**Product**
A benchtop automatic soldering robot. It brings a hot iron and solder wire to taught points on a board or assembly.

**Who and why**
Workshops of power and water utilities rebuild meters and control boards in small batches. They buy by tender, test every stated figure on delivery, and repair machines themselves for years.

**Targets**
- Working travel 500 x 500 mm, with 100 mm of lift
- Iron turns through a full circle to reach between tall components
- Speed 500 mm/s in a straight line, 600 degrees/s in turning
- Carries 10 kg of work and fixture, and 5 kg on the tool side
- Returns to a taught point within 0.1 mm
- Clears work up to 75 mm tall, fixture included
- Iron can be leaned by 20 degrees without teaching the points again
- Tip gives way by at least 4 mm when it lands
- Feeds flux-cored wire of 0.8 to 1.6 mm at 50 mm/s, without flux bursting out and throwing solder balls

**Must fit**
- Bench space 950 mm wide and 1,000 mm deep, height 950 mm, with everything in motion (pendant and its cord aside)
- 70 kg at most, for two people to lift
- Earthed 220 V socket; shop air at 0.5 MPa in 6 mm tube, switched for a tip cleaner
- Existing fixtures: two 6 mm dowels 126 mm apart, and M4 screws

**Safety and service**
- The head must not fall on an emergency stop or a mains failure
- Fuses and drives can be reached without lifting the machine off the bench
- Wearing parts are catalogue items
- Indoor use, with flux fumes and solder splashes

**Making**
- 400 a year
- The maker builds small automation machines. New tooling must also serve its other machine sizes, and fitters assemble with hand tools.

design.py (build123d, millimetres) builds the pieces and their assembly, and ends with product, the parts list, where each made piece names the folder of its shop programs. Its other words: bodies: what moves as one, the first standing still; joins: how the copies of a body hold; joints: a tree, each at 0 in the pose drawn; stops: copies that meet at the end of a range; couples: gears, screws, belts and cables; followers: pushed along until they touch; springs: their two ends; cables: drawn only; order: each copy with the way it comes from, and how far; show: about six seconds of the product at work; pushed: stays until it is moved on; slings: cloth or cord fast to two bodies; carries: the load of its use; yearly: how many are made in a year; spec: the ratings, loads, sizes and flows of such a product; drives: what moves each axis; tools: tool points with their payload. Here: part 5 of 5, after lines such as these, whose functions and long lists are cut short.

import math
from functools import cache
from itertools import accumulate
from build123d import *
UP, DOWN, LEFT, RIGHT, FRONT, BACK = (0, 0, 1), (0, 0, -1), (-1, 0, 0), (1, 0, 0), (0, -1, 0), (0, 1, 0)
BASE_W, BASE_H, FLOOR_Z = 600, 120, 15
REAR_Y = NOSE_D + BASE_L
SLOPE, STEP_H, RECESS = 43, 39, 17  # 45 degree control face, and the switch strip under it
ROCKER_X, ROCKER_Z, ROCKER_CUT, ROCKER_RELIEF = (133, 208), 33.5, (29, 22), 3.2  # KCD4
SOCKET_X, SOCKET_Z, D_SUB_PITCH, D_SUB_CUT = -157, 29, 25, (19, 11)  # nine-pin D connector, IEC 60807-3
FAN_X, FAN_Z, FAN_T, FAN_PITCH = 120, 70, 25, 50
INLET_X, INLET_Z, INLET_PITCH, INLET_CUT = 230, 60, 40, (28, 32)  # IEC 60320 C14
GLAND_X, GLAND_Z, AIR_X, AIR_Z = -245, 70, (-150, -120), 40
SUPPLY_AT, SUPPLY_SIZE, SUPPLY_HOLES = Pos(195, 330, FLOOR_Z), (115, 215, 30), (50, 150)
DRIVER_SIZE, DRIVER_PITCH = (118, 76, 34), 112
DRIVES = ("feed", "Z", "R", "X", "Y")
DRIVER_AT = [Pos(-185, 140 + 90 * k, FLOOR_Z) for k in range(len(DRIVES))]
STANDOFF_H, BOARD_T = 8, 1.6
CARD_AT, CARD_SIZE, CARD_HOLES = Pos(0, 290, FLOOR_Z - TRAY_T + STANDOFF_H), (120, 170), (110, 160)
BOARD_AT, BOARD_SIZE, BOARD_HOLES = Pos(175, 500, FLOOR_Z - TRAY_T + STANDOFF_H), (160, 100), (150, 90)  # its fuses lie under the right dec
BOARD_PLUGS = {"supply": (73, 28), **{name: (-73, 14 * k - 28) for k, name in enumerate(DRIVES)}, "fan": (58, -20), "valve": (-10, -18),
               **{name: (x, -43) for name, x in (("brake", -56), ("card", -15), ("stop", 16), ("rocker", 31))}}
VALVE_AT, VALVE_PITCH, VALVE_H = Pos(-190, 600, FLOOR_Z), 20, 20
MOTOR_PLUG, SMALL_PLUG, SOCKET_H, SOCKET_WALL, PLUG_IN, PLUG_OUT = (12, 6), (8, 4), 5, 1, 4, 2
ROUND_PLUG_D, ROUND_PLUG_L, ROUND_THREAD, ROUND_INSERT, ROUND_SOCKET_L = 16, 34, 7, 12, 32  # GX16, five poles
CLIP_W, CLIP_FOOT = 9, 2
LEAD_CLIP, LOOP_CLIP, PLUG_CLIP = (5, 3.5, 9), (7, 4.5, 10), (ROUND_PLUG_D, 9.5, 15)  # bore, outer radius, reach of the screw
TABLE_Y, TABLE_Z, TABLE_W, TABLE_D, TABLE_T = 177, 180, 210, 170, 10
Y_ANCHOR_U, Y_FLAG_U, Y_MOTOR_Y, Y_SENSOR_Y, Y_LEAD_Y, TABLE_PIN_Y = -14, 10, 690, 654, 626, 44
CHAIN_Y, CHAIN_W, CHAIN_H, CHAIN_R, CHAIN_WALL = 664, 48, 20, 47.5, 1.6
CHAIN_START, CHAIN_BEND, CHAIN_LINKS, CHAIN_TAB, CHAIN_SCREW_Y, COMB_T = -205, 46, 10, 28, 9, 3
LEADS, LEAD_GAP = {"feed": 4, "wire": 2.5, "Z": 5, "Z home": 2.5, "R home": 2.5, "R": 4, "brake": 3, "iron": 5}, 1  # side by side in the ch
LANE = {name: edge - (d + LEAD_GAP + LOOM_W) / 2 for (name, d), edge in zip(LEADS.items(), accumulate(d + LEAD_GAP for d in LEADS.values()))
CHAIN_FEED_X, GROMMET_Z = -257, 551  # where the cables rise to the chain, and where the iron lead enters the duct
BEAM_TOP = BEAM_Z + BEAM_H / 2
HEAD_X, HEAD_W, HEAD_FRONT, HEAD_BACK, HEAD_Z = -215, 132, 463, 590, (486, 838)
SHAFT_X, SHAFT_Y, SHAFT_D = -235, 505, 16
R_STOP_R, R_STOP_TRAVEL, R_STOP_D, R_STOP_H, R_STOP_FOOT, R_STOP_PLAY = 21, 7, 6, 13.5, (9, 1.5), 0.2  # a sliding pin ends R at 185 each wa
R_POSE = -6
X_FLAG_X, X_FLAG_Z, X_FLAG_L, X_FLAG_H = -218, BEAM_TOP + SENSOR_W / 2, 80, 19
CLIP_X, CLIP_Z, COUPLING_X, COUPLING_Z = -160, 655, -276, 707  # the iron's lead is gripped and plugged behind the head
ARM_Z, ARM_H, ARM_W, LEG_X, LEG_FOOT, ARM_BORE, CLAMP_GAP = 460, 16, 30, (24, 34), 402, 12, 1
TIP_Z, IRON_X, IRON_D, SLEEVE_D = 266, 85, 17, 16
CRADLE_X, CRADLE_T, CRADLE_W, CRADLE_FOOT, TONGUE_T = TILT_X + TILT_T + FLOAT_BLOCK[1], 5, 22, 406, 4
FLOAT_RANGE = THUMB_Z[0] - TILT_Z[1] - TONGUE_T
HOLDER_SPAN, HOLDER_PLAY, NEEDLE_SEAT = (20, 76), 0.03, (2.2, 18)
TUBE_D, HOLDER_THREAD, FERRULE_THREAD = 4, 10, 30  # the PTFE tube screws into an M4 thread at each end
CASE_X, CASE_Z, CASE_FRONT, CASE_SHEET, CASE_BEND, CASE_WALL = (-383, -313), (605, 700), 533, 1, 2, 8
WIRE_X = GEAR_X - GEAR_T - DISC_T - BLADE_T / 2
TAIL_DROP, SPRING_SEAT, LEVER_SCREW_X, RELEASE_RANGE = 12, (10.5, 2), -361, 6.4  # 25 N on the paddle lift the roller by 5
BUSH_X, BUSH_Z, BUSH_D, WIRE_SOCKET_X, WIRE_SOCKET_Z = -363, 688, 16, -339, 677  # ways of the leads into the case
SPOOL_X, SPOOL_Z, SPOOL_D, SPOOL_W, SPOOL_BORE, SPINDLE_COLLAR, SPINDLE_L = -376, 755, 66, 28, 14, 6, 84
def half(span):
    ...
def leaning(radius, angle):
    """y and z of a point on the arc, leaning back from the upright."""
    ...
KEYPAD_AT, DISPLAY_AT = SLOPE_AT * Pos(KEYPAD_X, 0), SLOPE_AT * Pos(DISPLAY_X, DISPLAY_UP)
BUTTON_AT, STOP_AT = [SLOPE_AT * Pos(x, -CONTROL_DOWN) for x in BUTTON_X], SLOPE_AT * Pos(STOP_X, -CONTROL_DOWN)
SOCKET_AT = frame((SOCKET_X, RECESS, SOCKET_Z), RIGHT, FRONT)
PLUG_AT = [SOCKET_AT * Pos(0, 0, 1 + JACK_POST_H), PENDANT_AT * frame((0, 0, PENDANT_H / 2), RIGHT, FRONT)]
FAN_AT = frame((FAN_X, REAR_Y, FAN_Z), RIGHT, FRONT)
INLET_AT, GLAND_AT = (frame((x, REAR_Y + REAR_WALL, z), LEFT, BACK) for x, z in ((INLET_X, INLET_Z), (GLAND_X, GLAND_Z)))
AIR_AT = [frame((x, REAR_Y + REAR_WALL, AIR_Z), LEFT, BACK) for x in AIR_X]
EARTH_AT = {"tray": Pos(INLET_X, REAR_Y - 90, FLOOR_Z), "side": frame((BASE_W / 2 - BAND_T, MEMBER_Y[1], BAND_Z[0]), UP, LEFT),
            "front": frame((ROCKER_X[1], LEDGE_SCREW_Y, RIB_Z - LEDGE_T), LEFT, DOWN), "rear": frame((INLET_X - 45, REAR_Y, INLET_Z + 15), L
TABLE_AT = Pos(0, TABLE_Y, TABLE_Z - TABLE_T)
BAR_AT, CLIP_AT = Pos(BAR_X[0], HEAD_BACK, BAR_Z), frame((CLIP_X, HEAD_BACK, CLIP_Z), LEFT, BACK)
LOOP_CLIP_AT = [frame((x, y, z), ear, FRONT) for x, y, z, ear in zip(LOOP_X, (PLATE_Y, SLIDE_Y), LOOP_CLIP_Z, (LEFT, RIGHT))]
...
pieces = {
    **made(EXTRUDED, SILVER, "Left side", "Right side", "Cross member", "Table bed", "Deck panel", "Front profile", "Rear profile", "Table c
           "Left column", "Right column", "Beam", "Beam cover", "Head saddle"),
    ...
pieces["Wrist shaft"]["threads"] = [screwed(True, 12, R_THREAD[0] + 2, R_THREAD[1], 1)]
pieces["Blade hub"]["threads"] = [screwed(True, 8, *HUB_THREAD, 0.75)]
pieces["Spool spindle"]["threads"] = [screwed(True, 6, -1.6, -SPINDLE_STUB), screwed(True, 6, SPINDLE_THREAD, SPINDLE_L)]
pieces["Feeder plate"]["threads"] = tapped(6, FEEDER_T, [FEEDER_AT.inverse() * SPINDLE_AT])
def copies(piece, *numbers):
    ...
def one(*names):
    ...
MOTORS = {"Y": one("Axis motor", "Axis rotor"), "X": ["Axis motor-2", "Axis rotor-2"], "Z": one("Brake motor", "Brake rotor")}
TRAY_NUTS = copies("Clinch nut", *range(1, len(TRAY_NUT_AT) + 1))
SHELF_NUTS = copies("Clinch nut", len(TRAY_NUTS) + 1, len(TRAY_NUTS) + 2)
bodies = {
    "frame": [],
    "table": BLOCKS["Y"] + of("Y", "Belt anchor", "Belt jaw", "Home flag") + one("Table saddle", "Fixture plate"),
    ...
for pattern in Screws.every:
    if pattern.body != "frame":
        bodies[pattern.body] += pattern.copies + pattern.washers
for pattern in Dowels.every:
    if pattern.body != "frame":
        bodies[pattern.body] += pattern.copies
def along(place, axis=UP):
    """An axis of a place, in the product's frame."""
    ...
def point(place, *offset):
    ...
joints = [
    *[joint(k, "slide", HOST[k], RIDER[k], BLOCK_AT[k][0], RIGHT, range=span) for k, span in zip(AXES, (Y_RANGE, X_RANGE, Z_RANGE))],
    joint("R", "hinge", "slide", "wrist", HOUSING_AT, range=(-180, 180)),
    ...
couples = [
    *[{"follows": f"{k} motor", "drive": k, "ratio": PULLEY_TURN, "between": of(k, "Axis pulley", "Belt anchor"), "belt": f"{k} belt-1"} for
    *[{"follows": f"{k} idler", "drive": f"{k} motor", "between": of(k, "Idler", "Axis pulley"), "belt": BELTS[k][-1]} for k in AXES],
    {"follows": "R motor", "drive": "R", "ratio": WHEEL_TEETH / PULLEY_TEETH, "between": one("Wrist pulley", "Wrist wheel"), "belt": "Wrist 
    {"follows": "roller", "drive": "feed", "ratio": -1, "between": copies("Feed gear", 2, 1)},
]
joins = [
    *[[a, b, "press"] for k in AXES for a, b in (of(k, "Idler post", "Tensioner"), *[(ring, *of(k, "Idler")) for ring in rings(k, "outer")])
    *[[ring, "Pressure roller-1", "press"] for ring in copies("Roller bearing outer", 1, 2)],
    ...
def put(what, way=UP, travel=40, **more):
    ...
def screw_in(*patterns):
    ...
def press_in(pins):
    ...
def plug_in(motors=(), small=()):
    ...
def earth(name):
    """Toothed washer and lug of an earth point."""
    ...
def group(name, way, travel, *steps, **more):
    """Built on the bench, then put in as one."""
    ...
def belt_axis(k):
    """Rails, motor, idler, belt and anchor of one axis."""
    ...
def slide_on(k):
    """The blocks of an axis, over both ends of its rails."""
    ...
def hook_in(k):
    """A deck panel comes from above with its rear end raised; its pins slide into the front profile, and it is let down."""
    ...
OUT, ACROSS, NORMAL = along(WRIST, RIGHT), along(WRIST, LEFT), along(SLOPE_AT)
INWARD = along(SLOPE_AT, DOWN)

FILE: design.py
order = [
    put("Left side-1"), put(copies("Cross member", 1, 2), RIGHT), put("Right side-1", RIGHT), *screw_in(MEMBER_SCREWS),
    *earth("side"), *screw_in(EARTH_SCREWS["side"]), *press_in(COLUMN_DOWELS), put(copies("Foot", 1, 2, 3, 4), DOWN),
    *group("table axis", UP, 120, put("Table bed-1"), press_in(BED_DOWELS), belt_axis("Y"), plug_in(["Y"], ["Y"]), slide_on("Y"),
           group("table carriage", UP, 40, put("Table saddle-1"), press_in(TABLE_DOWELS), put("Home flag-1", DOWN), screw_in(FLAG_SCREWS["Y"])), screw_in(BLOCK_SCREWS["Y"], ANCHOR_SCREWS["Y"])),
    *screw_in(BED_SCREWS),
    *group("control front", FRONT, 60, put("Front profile-1"), put(copies("Panel button", 1, 2, 3, 4) + one("Stop button"), NORMAL), put(one("Start button", "Start ring"), NORMAL),
           put(copies("Button nut", 1, 2, 3, 4, 5) + one("Stop nut"), INWARD, 32), put(one("Keypad", "Display"), NORMAL), put(one("Rocker housing", "Drive rocker"), FRONT),
           put(["Rocker housing-2", "Mains rocker-1"], FRONT), put("Pendant socket-1", FRONT), put(copies("Jack post", 1, 2), FRONT), put(copies("Jack nut", 1, 2), BACK, 12)),
    *earth("front"), *screw_in(*LEDGE_SCREWS, EARTH_SCREWS["front"]), put("Left end cap-1", LEFT), put("Right end cap-1", RIGHT), *screw_in(END_CAP_SCREWS),
    put("Table cover-1", BACK, 660),
    *group("front end", FRONT, 30, put("End plate-1"), put("Buffer-1", BACK)), *group("rear end", BACK, 30, put("End plate-2"), put("Buffer-2", FRONT)),
    *screw_in(END_PLATE_SCREWS, Y_COVER_SCREWS), put("Fixture plate-1"), *screw_in(TABLE_SCREWS),
    *group("rear", BACK, 60, put("Rear profile-1"), put("Fan-1", FRONT), put(one("Mains inlet", "Gland") + copies("Air union", 1, 2), BACK, 60), put(copies("Bulkhead nut", 1, 2, 3), FRONT),
           screw_in(FAN_SCREWS, INLET_SCREWS, EARTH_STUD), earth("rear"), put(copies("Fan nut", 1, 2, 3, 4) + one("Earth nut"), FRONT, 20)),
    *screw_in(REAR_SCREWS),
    *group("left post", LEFT, 30, put("Left column-1"), put("Buffer-3", RIGHT)), *screw_in(COLUMN_SCREWS)[:1],
    *group("gantry axis", RIGHT, 30, put("Beam-1"), press_in(BEAM_DOWELS), belt_axis("X"), slide_on("X"), put("Head saddle-1", FRONT), screw_in(BLOCK_SCREWS["X"], ANCHOR_SCREWS["X"]), press_in(PLATE_DOWELS)),
    *screw_in(BEAM_SCREWS)[:1],
    *group("right post", RIGHT, 30, put("Right column-1"), put("Buffer-4", LEFT)), *screw_in(COLUMN_SCREWS)[1:], *screw_in(BEAM_SCREWS)[1:],
    put(copies("Column cap", 1, 2)), put("Beam cover-1", FRONT), *screw_in(COLUMN_CAP_SCREWS, BEAM_COVER_SCREWS),
    *group("head back", FRONT, 140, put("Head plate-1"), group("shelf", BACK, 40, put("Chain shelf-1"), put(SHELF_NUTS, DOWN, 10)), put("Feeder bar-1", BACK), screw_in(SHELF_SCREWS, BAR_SCREWS),
           belt_axis("Z"), put("Long flag-1", BACK), put("Loop clip-1", FRONT), screw_in(FLAG_SCREWS["X"], LOOP_SCREWS[0])),
    *screw_in(PLATE_SCREWS), *slide_on("Z"), put(copies("Z buffer", 1, 2), FRONT),
    *group("Z slide", FRONT, 40, put("Slide plate-1"), press_in(HOUSING_DOWELS), put("Home flag-2", BACK), screw_in(FLAG_SCREWS["Z"])), *screw_in(BLOCK_SCREWS["Z"], ANCHOR_SCREWS["Z"]),
    put("Bearing housing-1", FRONT), *screw_in(HOUSING_SCREWS), put("Loop clip-2", FRONT), *screw_in(LOOP_SCREWS[1]),
    *group("wrist spindle", UP, 260, put("Wrist shaft-1"), put(["Wrist bearing inner-1", "Wrist bearing outer-1"], UP, 100), put("Inner spacer-1", UP, 100), put(["Wrist bearing inner-2", "Wrist bearing outer-2"], UP, 60)),
    put(one("Wave spring", "Stop pin"), UP, 60),
    *group("wrist drive", UP, 100, put("Motor plate-1"), put(one("Small motor", "Small rotor"), DOWN), screw_in(R_MOTOR_SCREWS), put("Wrist pulley-1"), screw_in(R_PULLEY_SCREW)), *screw_in(R_PLATE_SCREWS),
    put("Home sensor-4", LEFT), *screw_in(SENSOR_SCREWS["R"]),
    put("Wrist wheel-1"), put("Wrist flag-1"), put("Shaft nut-1"), *screw_in(R_WHEEL_SCREW), {"put": one("Wrist belt"), "in_place": "wound"},
    # The looms are laid through column, beam and chain, and plugged in while the covers are off
    put("Drag chain-1", BACK, 60), *screw_in(*CHAIN_SCREWS), *plug_in(["X", "Z", "R"], ["X", "Z", "R", "brake"]),
    put("Head floor-1", DOWN, 60), *screw_in(HEAD_FLOOR_SCREWS),
    *group("hood", UP, 360, put("Head cover-1"), put("Head lid-1", UP, 100)), *screw_in(HEAD_SCREWS),
    *group("feeder", FRONT, 40, put("Motor wall-1"), put(["Small motor-2", "Small rotor-2"], RIGHT), screw_in(FEED_MOTOR_SCREWS),
           group("scoring wheel", LEFT, 30, put("Blade hub-1"), put("Feed gear-1", LEFT)), screw_in(HUB_SCREW), *[put(name, LEFT) for name in ("Blade disc-1", "Scoring blade-1", "Blade disc-2", "Blade nut-1")],
           group("lever", DOWN, 40, put("Release lever-1"), screw_in(DEPTH_SCREW)),
           group("roller swing", LEFT, 80, put("Roller arm-1"), put("Rocker shaft-1", RIGHT), put("Arm shim-1", RIGHT, 80),
                 group("roller wheel", LEFT, 20, put("Pressure roller-1"), put(["Roller bearing inner-1", "Roller bearing outer-1"], RIGHT), put("Roller spacer-1", LEFT),
                       put(["Roller bearing inner-2", "Roller bearing outer-2"], LEFT), put("Feed gear-2", RIGHT)),
                 put("Roller pin-1", LEFT), turn={"at": point(LEVER_AT), "axis": RIGHT, "angle": RELEASE_RANGE / 2}), screw_in(LEVER_SCREW),
           put("End wall-1", RIGHT), put(one("Outlet block", "Wire guide", "Wire sensor"), LEFT), put("Tube ferrule-1", DOWN, 60), screw_in(OUTLET_SCREWS, GUIDE_SCREW, FERRULE_SCREW),
           put("Lever spring-1", BACK), put("Feeder plate-1", BACK), screw_in(WALL_SCREWS, LEVER_STOP), plug_in(["feed"]), put(one("Feeder grommet", "Small socket"), BACK, 12), screw_in(SOCKET_SCREWS),
           put("Feeder skirt-1", DOWN), put("Feeder case-1", FRONT, 60), screw_in(SKIRT_SCREWS, CASE_SCREWS)),
    *screw_in(FEEDER_SCREWS), *plug_in(small=["wire"]), put("Spool spindle-1", FRONT), put("Spindle nut-1", BACK, 15),
    *[put(name, FRONT, 80) for name in ("Spool-1", "Drag washer-1", "Drag spring-1", "Drag washer-2", "Drag nut-1")],
    *group("iron mount", OUT, 30, put("Crank arm-1"), press_in(ARM_DOWEL), put("Arc plate-1", OUT), screw_in(ARC_SCREWS), put("Tilt plate-1", OUT), screw_in(TILT_SCREWS),
           put("Float rail-1", OUT), screw_in(FLOAT_RAIL_SCREWS), put("Float block-1"), put("Iron cradle-1", OUT), screw_in(CRADLE_SCREWS), *[put(name) for name in one("Float stud", "Float spring", "Thumb nut")]),
    put("Arm cap-1", ACROSS), *screw_in(ARM_SCREWS),
    *group("iron", OUT, 30, put("Soldering iron-1"), put("Needle clamp-1", DOWN, 60), screw_in(NEEDLE_CLAMP_SCREW), put("Iron tip-1", DOWN), put("Tip nut-1", DOWN, 80),
           put("Needle rod-1", DOWN, 70), screw_in(ROD_SCREW), put("Rod block-1", DOWN), screw_in(ROD_BLOCK_SCREW),
           group("needle", along(NEEDLE_SIDE, RIGHT), 30, put("Needle holder-1"), put("Needle-1", along(NEEDLE_AT), 80), put("Needle swivel-1", along(NEEDLE_AT)), screw_in(HOLDER_SCREW)), screw_in(SWIVEL_SCREW)),
    put("Iron cap-1", OUT), *screw_in(IRON_SCREWS),
    *group("coupling", BACK, 40, put("Round socket-1"), put("Plug clip-1", LEFT)), put("Lead clip-1", BACK), *screw_in(PLUG_CLIP_SCREW, CLIP_SCREW), put("Round plug-2", RIGHT, 12),
    put("Controller bracket-1", LEFT), *screw_in(BRACKET_SCREWS),
    put(one("Temperature controller", "Controller display", "Controller switch") + copies("Controller key", 1, 2, 3) + copies("Controller screw", *range(1, len(HEATER_PANEL_SCREWS) + 1)), LEFT, 130),
    *screw_in(HEATER_SCREWS), put("Round plug-1", BACK, 12),
    put("Duct cover-1", BACK), *screw_in(BEAM_BACK_SCREWS), put("Grommet-1", BACK, 10),
    *group("electrics", DOWN, 80, put("Floor tray-1"), put(copies("Standoff", *range(1, 9)) + TRAY_NUTS, DOWN), earth("tray"),
           put(one("Power supply", "Motion card", "Interface board", "Air valve") + copies("Stepper driver", 1, 2, 3, 4, 5)), screw_in(SUPPLY_SCREWS, DRIVER_SCREWS, BOARD_SCREWS, VALVE_SCREWS, EARTH_SCREWS["tray"])),
    # The base is wired, piped and serviced from above, through the two open bays of the deck
    *screw_in(TRAY_SCREWS), *hook_in(0), *hook_in(1), *screw_in(PANEL_SCREWS),
    put("Pendant plug-1", FRONT), put(copies("Plug screw", 1, 2), FRONT),
    *group("teach pendant", UP, 40, put(one("Pendant", "Pendant screen", "Pendant keys")), put("Pendant plug-2", along(PLUG_AT[1])), put(copies("Plug screw", 3, 4), along(PLUG_AT[1]))),
]


# ---------------------------------------------------------------- Cables
BEND = 3.1  # diameters of radius
BLACK, LIGHT, EARTH, AIR = "black rubber", "#9a9ca0 plastic", "#7fb024 plastic", "#3c78c8 plastic"
LOOM_X, LOOM_Z, RISER_UP_X, DUCT_Z, CHAIN_IN_Z = -262, 66, -320, 590, BEAM_TOP + CHAIN_H / 2
CHAIN_OUT_Z = CHAIN_IN_Z + 2 * CHAIN_R
DROP_X, LOOP_Z = -249, 574  # where the feeder's leads leave the chain, and where the slide's leads hang free


def spot(body, place, way):
    return [body, tuple(round(v, 2) for v in Vector(place)), tuple(round(v, 4) for v in Vector(way).normalized())]


def laid(body, d, *way):
    """Straight runs from corner to corner, with round bends."""
    way = [Vector(corner) for corner in way]
    runs = [(b - a).normalized() for a, b in zip(way, way[1:])]
    through = [spot(body, way[0], runs[0])]
    for corner, before, after in zip(way[1:], runs, runs[1:]):
        reach = BEND * d * math.tan(math.radians(before.get_angle(after)) / 2)
        through += [spot(body, corner - before * reach, before), spot(body, corner + after * reach, after)]
    return through + [spot(body, way[-1], runs[-1])]


def hanging(start, end, *stretches):
    """A free loop between two ends, through points that go with the bodies named."""
    loop = [(body, Vector(place)) for body, *places in stretches for place in places]
    way = [Vector(start[1])] + [place for _, place in loop] + [Vector(end[1])]
    return [spot(body, b, (c - b).normalized() + (b - a).normalized()) for (body, b), a, c in zip(loop, way, way[2:])]


def cable(d, finish, *stretches):
    return {"d": d, "finish": finish, "through": [place for stretch in stretches for place in stretch]}


def fixed(d, finish, *way):
    return cable(d, finish, laid("frame", d, *way))


def plugged(top, z):
    """Up from a plug to the level on which the cable runs."""
    return [top, (*top[:2], z)]


def on_driver(name, x, z):
    return plugged(point(DRIVER_AT[DRIVES.index(name)], x, DRIVER_SIZE[1] / 2 - 7, DRIVER_SIZE[2]), z)


def on_card(x, y, z):
    return plugged(point(CARD_AT, x, y, 14), z)


def on_board(name, z):
    return plugged(point(BOARD_AT, *BOARD_PLUGS[name], BOARD_T + (12 if name in ("supply", *DRIVES) else 7)), z)


def motor_plug(name, out=PLUG_OUT):
    return point(MOTOR_PLUG_AT[name], 0, 0, out)


def small_plug(name, out=PLUG_OUT):
    return point(SMALL_PLUG_AT[name], 0, 0, out)


def on_lug(name, out):
    return point(EARTH_AT[name], 0, out, 3)


def behind(place, depth):
    """Out of the back of a part in the control face."""
    return [point(place, 0, 0, -depth), point(place, 0, 0, -62)]


def up_column(lane, layer=0):
    y = CHAIN_Y + lane
    return [(LOOM_X + lane, y, LOOM_Z + layer), (RISER_UP_X + layer, y, LOOM_Z + layer), (RISER_UP_X + layer, y, DUCT_Z - layer)]


def into_loom(lane, start):
    """Over the drivers, and down into a lane of the loom."""
    x, z = LOOM_X + lane, start[-1][2]
    return [*start, (x, 570, z), (x, 595, z), (x, 625, LOOM_Z)]


def from_driver(name, lane, layer=0):
    start = on_driver(name, -39, LOOM_Z + layer)
    return [*start, (LOOM_X + lane, *start[-1][1:])]


def to_head(d, name, start, *onward):
    """Up into the drag chain, through it, and on along the carriage."""
    y = CHAIN_Y + LANE[name]
    return (laid("frame", d, *start, (CHAIN_FEED_X, y, CHAIN_IN_Z), (CHAIN_BEND, y, CHAIN_IN_Z))
            + [spot("frame", (CHAIN_BEND + x, y, CHAIN_IN_Z + CHAIN_R - z), (z, 0, x)) for x, z in (leaning(CHAIN_R, angle) for angle in (45, 90, 135, 180))]
            + laid("carriage", d, (CHAIN_START, y, CHAIN_OUT_Z), *[(px, y if py is None else py, pz) for px, py, pz in onward]))


def via_column(d, name, start, *onward):
    return to_head(d, name, [*start, *up_column(LANE[name]), (CHAIN_FEED_X, CHAIN_Y + LANE[name], DUCT_Z)], *onward)


def into_hood(x, y):
    return [(x, None, CHAIN_OUT_Z), (x, y, CHAIN_OUT_Z)]


def to_slide(name, start, turn, side, *onward):
    """Across the back of the head, through the notch and the first clip, and in a free U to the clip on the slide."""
    d, (down, up) = LEADS[name], [point(at, 0, 0, LOOP_CLIP[1]) for at in LOOP_CLIP_AT]
    x = down[0] + side
    return cable(d, BLACK if name in DRIVES else LIGHT, via_column(d, name, start, *into_hood(*turn), (x, turn[1], CHAIN_OUT_Z), (x, down[1], CHAIN_OUT_Z), (x, down[1], LOOP_Z - 2 * side)),
                 laid("slide", d, (up[0] - side, up[1], up[2] - CLIP_W), *[(up[0] - side, up[1] if y is None else y, z) for y, z in onward[:-1]], onward[-1]))

station_lead = to_head(5, "iron", [point(STATION_SOCKET_AT, 0, 0, ROUND_PLUG_L), point(STATION_SOCKET_AT, 0, 0, 54), (CHAIN_FEED_X, 868, GROMMET_Z), (CHAIN_FEED_X, CHAIN_Y + LANE["iron"], GROMMET_Z)],
                       (-326, None, CHAIN_OUT_Z), point(COUPLING_AT, 0, 0, -50), point(COUPLING_AT, 0, 0, -ROUND_SOCKET_L))
iron_lead = laid("carriage", 5, point(COUPLING_AT, 0, 0, ROUND_PLUG_L), point(COUPLING_AT, 0, 0, 76), (CLIP_X, HEAD_BACK + LEAD_CLIP[1], COUPLING_Z), point(CLIP_AT, 0, -10, LEAD_CLIP[1]))
iron_top, tube_top = spot("float", point(IRON_AT, 0, 0, 186), DOWN), spot("float", point(NEEDLE_AT, 0, 0, HOLDER_SPAN[1] - HOLDER_THREAD), along(NEEDLE_AT, DOWN))
iron_neck, tube_neck = spot("float", point(IRON_AT, 0, 0, 200), DOWN), spot("float", point(NEEDLE_AT, 0, 0, HOLDER_SPAN[1] + 2), along(NEEDLE_AT, DOWN))
tube_start = laid("carriage", TUBE_D, point(FERRULE_AT, 0, 0, FERRULE_THREAD), point(FERRULE_AT, 0, 0, -10))
station_plug, gland_way = spot("frame", (-365, 806, 470), BACK), laid("frame", 6, (GLAND_X, 752, GLAND_Z), (GLAND_X, 695, GLAND_Z), (-80, 695, GLAND_Z), (-80, 610, GLAND_Z), (135, 610, GLAND_Z), (135, 140, 58), (200, 90, ROCKER_Z), (200, RECESS + 20, ROCKER_Z))
cord_start, cord_end = spot("pendant", point(PLUG_AT[1], 0, 0, PLUG_L), along(PLUG_AT[1])), spot("frame", point(PLUG_AT[0], 0, 0, PLUG_L), BACK)

# Rails
#   220 V, 2.6 A: inlet (4 A fuse) - red rocker, two-pole - supply, and through the gland the temperature controller.
#   Earth: a wire from the inlet to a lug each on tray, side, front and rear; a third core to supply and controller, and through the iron lead to the tip.
#     Toothed washers under the lugs and under the screws of members, bed, deck panels and rear bond the anodised pieces.
#   24 V, 14.6 A: supply - interface board, which splits it over three fuses:
#     10 A, the drives (8 A at most), behind two 16 A relays in series. The first closes on a 10 ohm resistor, which charges the drivers before the second closes.
#     1 A, the Z brake, behind a contact of the stop relay and apart from the drivers' capacitors.
#     2 A, motion card 0.2 A, fan 0.1 A, air valve 0.13 A and the relays' coils 0.06 A.
#   5 V, 0.5 A: the motion card's regulator - keypad and display.
#   48 V, 200 W: temperature controller - GX16 plug - chain - GX16 coupling behind the head - iron, with the thermocouple's pair.
# Stop
#   The stop relay holds itself through the stop button's first contact and the green rocker, and only the start button picks it up again.
#   When it drops, the card sees it and the brake closes within 0.04 s; the drivers hold for 0.17 s more, then both relays open, the second by the button's other contact.
#   The card reads the drives' rail, and won't start if a relay has stuck. If the mains fail, the board closes the brake at 21.6 V.
# Loads
#   Y, X and Z motors 3 A, R and feed motors 1.5 A: a driver each (3 A rms, 4.2 A peak), fed from the board, stepped by the card; 4 x 0.75 and 4 x 0.34 mm2.
#   Z brake 0.3 A and air valve: the board's two MOSFETs, switched by the card. Fan: the board. The motors run open loop, so there are no encoders.
#   Home sensors of X, Y, Z and R, wire sensor, five panel buttons, keypad and pendant: inputs of the card, a lead each.
cables = [
    fixed(6, BLACK, point(INLET_AT, 0, 0, -45), (INLET_X, 640, INLET_Z), (270, 600, INLET_Z), (270, 110, INLET_Z), (216, 75, ROCKER_Z), (216, RECESS + 20, ROCKER_Z)),  # mains to the red rocker
    fixed(6, BLACK, (ROCKER_X[1], RECESS + 20, ROCKER_Z), (ROCKER_X[1], 120, ROCKER_Z), (240, 180, 58), *plugged(point(SUPPLY_AT, 45, 98, 16), 58)[::-1]),  # on to the supply
    cable(6, BLACK, [station_plug], hanging(station_plug, gland_way[0], ("frame", (-338, 842, 452), (-309, 830, 393), (-303, 820, 300), (-292, 800, 222), (-289, 788, 124), (-268, 782, 80))), gland_way),  # and to the temperature controller
    fixed(2.5, EARTH, point(INLET_AT, 0, -10, -45), (INLET_X, 668, INLET_Z - 10), (INLET_X, 668, FLOOR_Z + 3), on_lug("tray", 18)),
    fixed(2.5, EARTH, point(INLET_AT, -4, -10, -45), (INLET_X + 4, 668, INLET_Z - 10), on_lug("side", 50), on_lug("side", 18)),
    fixed(2.5, EARTH, point(INLET_AT, 4, -10, -45), (INLET_X - 4, 640, INLET_Z - 10), (ROCKER_X[1], 600, 76), (ROCKER_X[1], 135, 76), on_lug("front", 35), on_lug("front", 18)),
    fixed(2.5, EARTH, point(INLET_AT, 8, -10, -45), (INLET_X - 8, 668, INLET_Z - 10), point(EARTH_AT["rear"], 0, 35, 55), on_lug("rear", 35), on_lug("rear", 18)),
    fixed(5, BLACK, *plugged(point(SUPPLY_AT, -20, 98, 16), 56), (175, 505, 56), *on_board("supply", 56)[::-1]),
    *[fixed(4, BLACK, *on_board(name, 68), (-85, *on_board(name, 68)[1][1:]), *on_driver(name, -15, 68)[::-1]) for name in DRIVES],
    *[fixed(3, LIGHT, *on_card(-53, -65 + 10 * k, 60), *on_driver(name, 25, 60)[::-1]) for k, name in enumerate(DRIVES)],  # step and direction
    fixed(4, LIGHT, *on_board("card", 52), *on_card(53, 45, 52)[::-1]),
    fixed(5, BLACK, *on_driver("Y", -41, LOOM_Z), (-226, 590, LOOM_Z), (-120, 590, LOOM_Z), (-60, 590, motor_plug("Y")[2]), motor_plug("Y", 27), motor_plug("Y")),
    fixed(5, BLACK, *from_driver("X", LANE["R"], 6.5), *up_column(LANE["R"], 6.5), (160, CHAIN_Y + LANE["R"], DUCT_Z - 6.5), motor_plug("X", 38), motor_plug("X")),
    cable(5, BLACK, via_column(5, "Z", from_driver("Z", LANE["Z"]), *into_hood(*motor_plug("Z", 28)[:2]), motor_plug("Z", 28), motor_plug("Z"))),
    cable(3, BLACK, via_column(3, "brake", into_loom(LANE["brake"], on_board("brake", 81)), (small_plug("brake", 26)[0], None, CHAIN_OUT_Z), small_plug("brake", 26), small_plug("brake"))),
    to_slide("R", from_driver("R", LANE["R"]), (-274, 608), -1.3, (None, motor_plug("R")[2]), motor_plug("R")),
    cable(4, BLACK, via_column(4, "feed", from_driver("feed", LANE["feed"]), (DROP_X, None, CHAIN_OUT_Z), (DROP_X, None, BUSH_Z), (motor_plug("feed")[0], None, BUSH_Z), motor_plug("feed", 16), motor_plug("feed"))),
    fixed(2.5, LIGHT, small_plug("Y"), small_plug("Y", 10), (0, Y_LEAD_Y, 78), (0, 400, 78), *on_card(53, 65, 78)[::-1]),
    fixed(2.5, LIGHT, *into_loom(LANE["iron"], on_card(-53, 65, 78)), *up_column(LANE["iron"]), *[(-275, CHAIN_Y + LANE["iron"], z) for z in (DUCT_Z, X_FLAG_Z)], small_plug("X", 34), small_plug("X")),
    cable(2.5, LIGHT, via_column(2.5, "Z home", into_loom(LANE["Z home"], on_card(-53, 35, 78)), *into_hood(-263, 620), (-263, 620, 818), (-263, *small_plug("Z", 28)[1:]), small_plug("Z", 28), small_plug("Z"))),
    to_slide("R home", into_loom(LANE["R home"], on_card(-53, 50, 78)), (-268, 613), 2.1, (None, 640), (small_plug("R")[1], 655), small_plug("R")[1:], small_plug("R")),
    cable(2.5, LIGHT, via_column(2.5, "wire", into_loom(LANE["wire"], on_card(-53, 20, 78)), (DROP_X, None, CHAIN_OUT_Z), (DROP_X, None, WIRE_SOCKET_Z), (WIRE_SOCKET_X, None, WIRE_SOCKET_Z), small_plug("wire"))),
    cable(2.5, LIGHT, laid("carriage", 2.5, small_plug("wire", -12), small_plug("wire", -22), point(WIRE_SENSOR_AT, 0, 0, CASE_X[0] - WIRE_SOCKET_X), point(WIRE_SENSOR_AT, 0, 0, -6))),
    *[fixed(2.5, LIGHT, *behind(place, 32), *on_card(53, -65 + 12 * k, behind(place, 32)[1][2])[::-1]) for k, place in enumerate(BUTTON_AT)],
    fixed(3, LIGHT, *behind(STOP_AT, 34), (180, 120, 76), *on_board("stop", 76)[::-1]),
    fixed(4, LIGHT, (ROCKER_X[0], RECESS + 20, ROCKER_Z), (ROCKER_X[0], 120, ROCKER_Z), (206, 200, 52), *on_board("rocker", 52)[::-1]),
    fixed(4, LIGHT, *behind(DISPLAY_AT, 12), *on_card(-10, -78, 74)[::-1]),
    fixed(4, LIGHT, point(SOCKET_AT, 0, 0, -10), (SOCKET_X, 85, SOCKET_Z), (-90, 85, SOCKET_Z), (-28, 150, 55), *on_card(-28, -78, 55)[::-1]),
    fixed(2.5, BLACK, point(FAN_AT, -30, 0, 15), (70, REAR_Y - 15, FAN_Z), (70, 640, 48), *on_board("fan", 48)[::-1]),
    fixed(2.5, BLACK, point(VALVE_AT, 0, -34, 33), point(VALVE_AT, 0, -48, 33), (125, 552, 48), *on_board("valve", 48)[::-1]),
    *[cable(6, AIR, [spot("frame", point(place, 0, 0, -18), FRONT), spot("frame", point(VALVE_AT, x, 25, 11), FRONT)]) for place, x in zip(AIR_AT, half(AIR_X[1] - AIR_X[0]))],  # air in, and out to a tip cleaner, which is an extra
    cable(5, BLACK, station_lead),
    cable(5, BLACK, iron_lead, hanging(iron_lead[-1], iron_neck, ("carriage", (-149, 594, 627), (-140, 584, 600), (-126, 575, 552), (-105, 560, 479), (-89, 550, 406), (-101, 545, 364)),
                                       ("float", (-137, 545, 346), (-184, 560, 356), (-212, 556, 402), (-209, 545, 455), (-193, 526, 477), (-170, 508, 482))), [iron_neck, iron_top]),
    cable(1, "tin", laid("carriage", 1, point(SPOOL_AT, 3.5 - SPOOL_D / 2, -3, SPOOL_W / 2), point(WIRE_SENSOR_AT, 12, 0, CASE_X[0] - WIRE_X), point(FERRULE_AT, 0, 0, FERRULE_THREAD))),  # solder wire
    cable(1, "tin", laid("float", 1, point(NEEDLE_AT, 0, 0, HOLDER_SPAN[1] - HOLDER_THREAD), point(NEEDLE_AT))),  # and out of the needle; its run in the tube is left out
    cable(TUBE_D, "#e4e4e0 plastic", tube_start, hanging(tube_start[-1], tube_neck, ("carriage", (-395, 552, 500), (-403, 540, 409), (-411, 520, 339), (-402, 500, 296)),
                                                         ("float", (-372, 485, 281), (-322, 465, 294), (-260, 440, 321), (-204, 428, 345), (-165, 434, 352))), [tube_neck, tube_top]),  # PTFE wire tube
    cable(5, BLACK, [cord_start], hanging(cord_start, cord_end, ("frame", (-10, -47, 168), (-12, -53, 121), (-12, -57, 60), (-12, -90, 8), (20, -190, 2.5), (-60, -290, 2.5), (-190, -230, 2.5), (-170, -120, 6), (-157, -70, 25))), [cord_end]),  # pendant cord
]


def solder_at(x, y, turn, fed):
    """Brings the tip over a point of the fixture plate, lowers it to a board's height, feeds wire and lifts."""
    arm = math.radians(R_POSE + turn)
    return [{"move": {"X": round(x - SHAFT_X - IRON_X * math.cos(arm)), "Y": round(SHAFT_Y + IRON_X * math.sin(arm) - y), "R": turn}, "seconds": 1},
            {"move": {"Z": TABLE_Z + 4 - TIP_Z}, "seconds": 0.4}, {"move": {"feed": fed}, "seconds": 0.4, "steady": True}, {"move": {"Z": -40}, "seconds": 0.3}]


product = {
    "name": "Benchtop soldering robot 500 x 500 x 100 with turning iron",
    "yearly": 400,
    "pieces": pieces,
    "bodies": bodies,
    "joins": joins,
    "joints": joints,
    "couples": couples,
    "stops": [
        {"joint": "float", "at": 0, "between": one("Iron cradle", "Tilt plate")},
        {"joint": "float", "at": FLOAT_RANGE, "between": one("Iron cradle", "Thumb nut")},
        {"joint": "release", "at": 0, "between": DEPTH_SCREW.copies + one("Feeder plate")},
        {"joint": "release", "at": RELEASE_RANGE, "between": one("Release lever") + LEVER_STOP.copies},
        *[{"joint": "R stop", "at": at, "between": one("Stop pin", "Motor plate")} for at in half(2 * R_STOP_TRAVEL)],
    ],
    "followers": [{"joint": "R stop", "between": one("Stop pin") + R_WHEEL_SCREW.copies, "pushed": True}],
    "springs": [
        {"copy": "Float spring-1", "from": ["float", point(STUD_AT, 0, 0, TONGUE_T)], "to": ["tilt", point(STUD_AT, 0, 0, TONGUE_T + FLOAT_SPRING_L)]},
        {"copy": "Lever spring-1", "from": ["carriage", point(LEVER_SPRING_AT)], "to": ["lever", point(LEVER_SPRING_AT, 0, 0, LEVER_SPRING_L)]},
    ],
    "slings": [["Drag chain-1", "frame", "carriage"]],  # 26 stiff links, whose bend rolls along the beam at half the head's speed
    # Peak is holding torque. At top speed on 24 V the steppers give 60% of it.
    # Z lifts its 2.7 kg and 5 kg of payload with 76 N, a margin of 1.6 at top speed; its brake holds 210 N.
    "drives": [
        {"joint": "Y", "by": MOTORS["Y"], "rated": 125, "peak": 200, "speed": 500},
        {"joint": "X", "by": MOTORS["X"], "rated": 125, "peak": 200, "speed": 500},
        {"joint": "Z", "by": MOTORS["Z"], "rated": 125, "peak": 200, "speed": 500, "brake": True},
        {"joint": "R", "by": one("Small motor", "Small rotor"), "rated": 0.8, "peak": 1.3, "speed": 600},
        {"joint": "feed", "by": ["Small motor-2", "Small rotor-2"], "rated": 0.27, "peak": 0.45, "speed": 380},
    ],
    "tools": [{"on": "Crank arm-1", "at": point(ARM_AT, 0, 0, -ARM_H), "payload_kg": 5}, {"on": "Fixture plate-1", "at": point(TABLE_AT, 0, 0, TABLE_T), "payload_kg": 10}],
    "carries": [{"on": one("Fixture plate"), "newtons": 100}],
    "cables": cables,
    "order": order,
    "show": [*solder_at(74, 125, 30, 120), *solder_at(-84, 110, -60, 240), *solder_at(-84, 145, 0, 360), {"move": {"X": 0, "Y": 0, "Z": 0}, "seconds": 1}],
    "spec": {"grams": 60000, "volts": 220, "watts": 350},
}
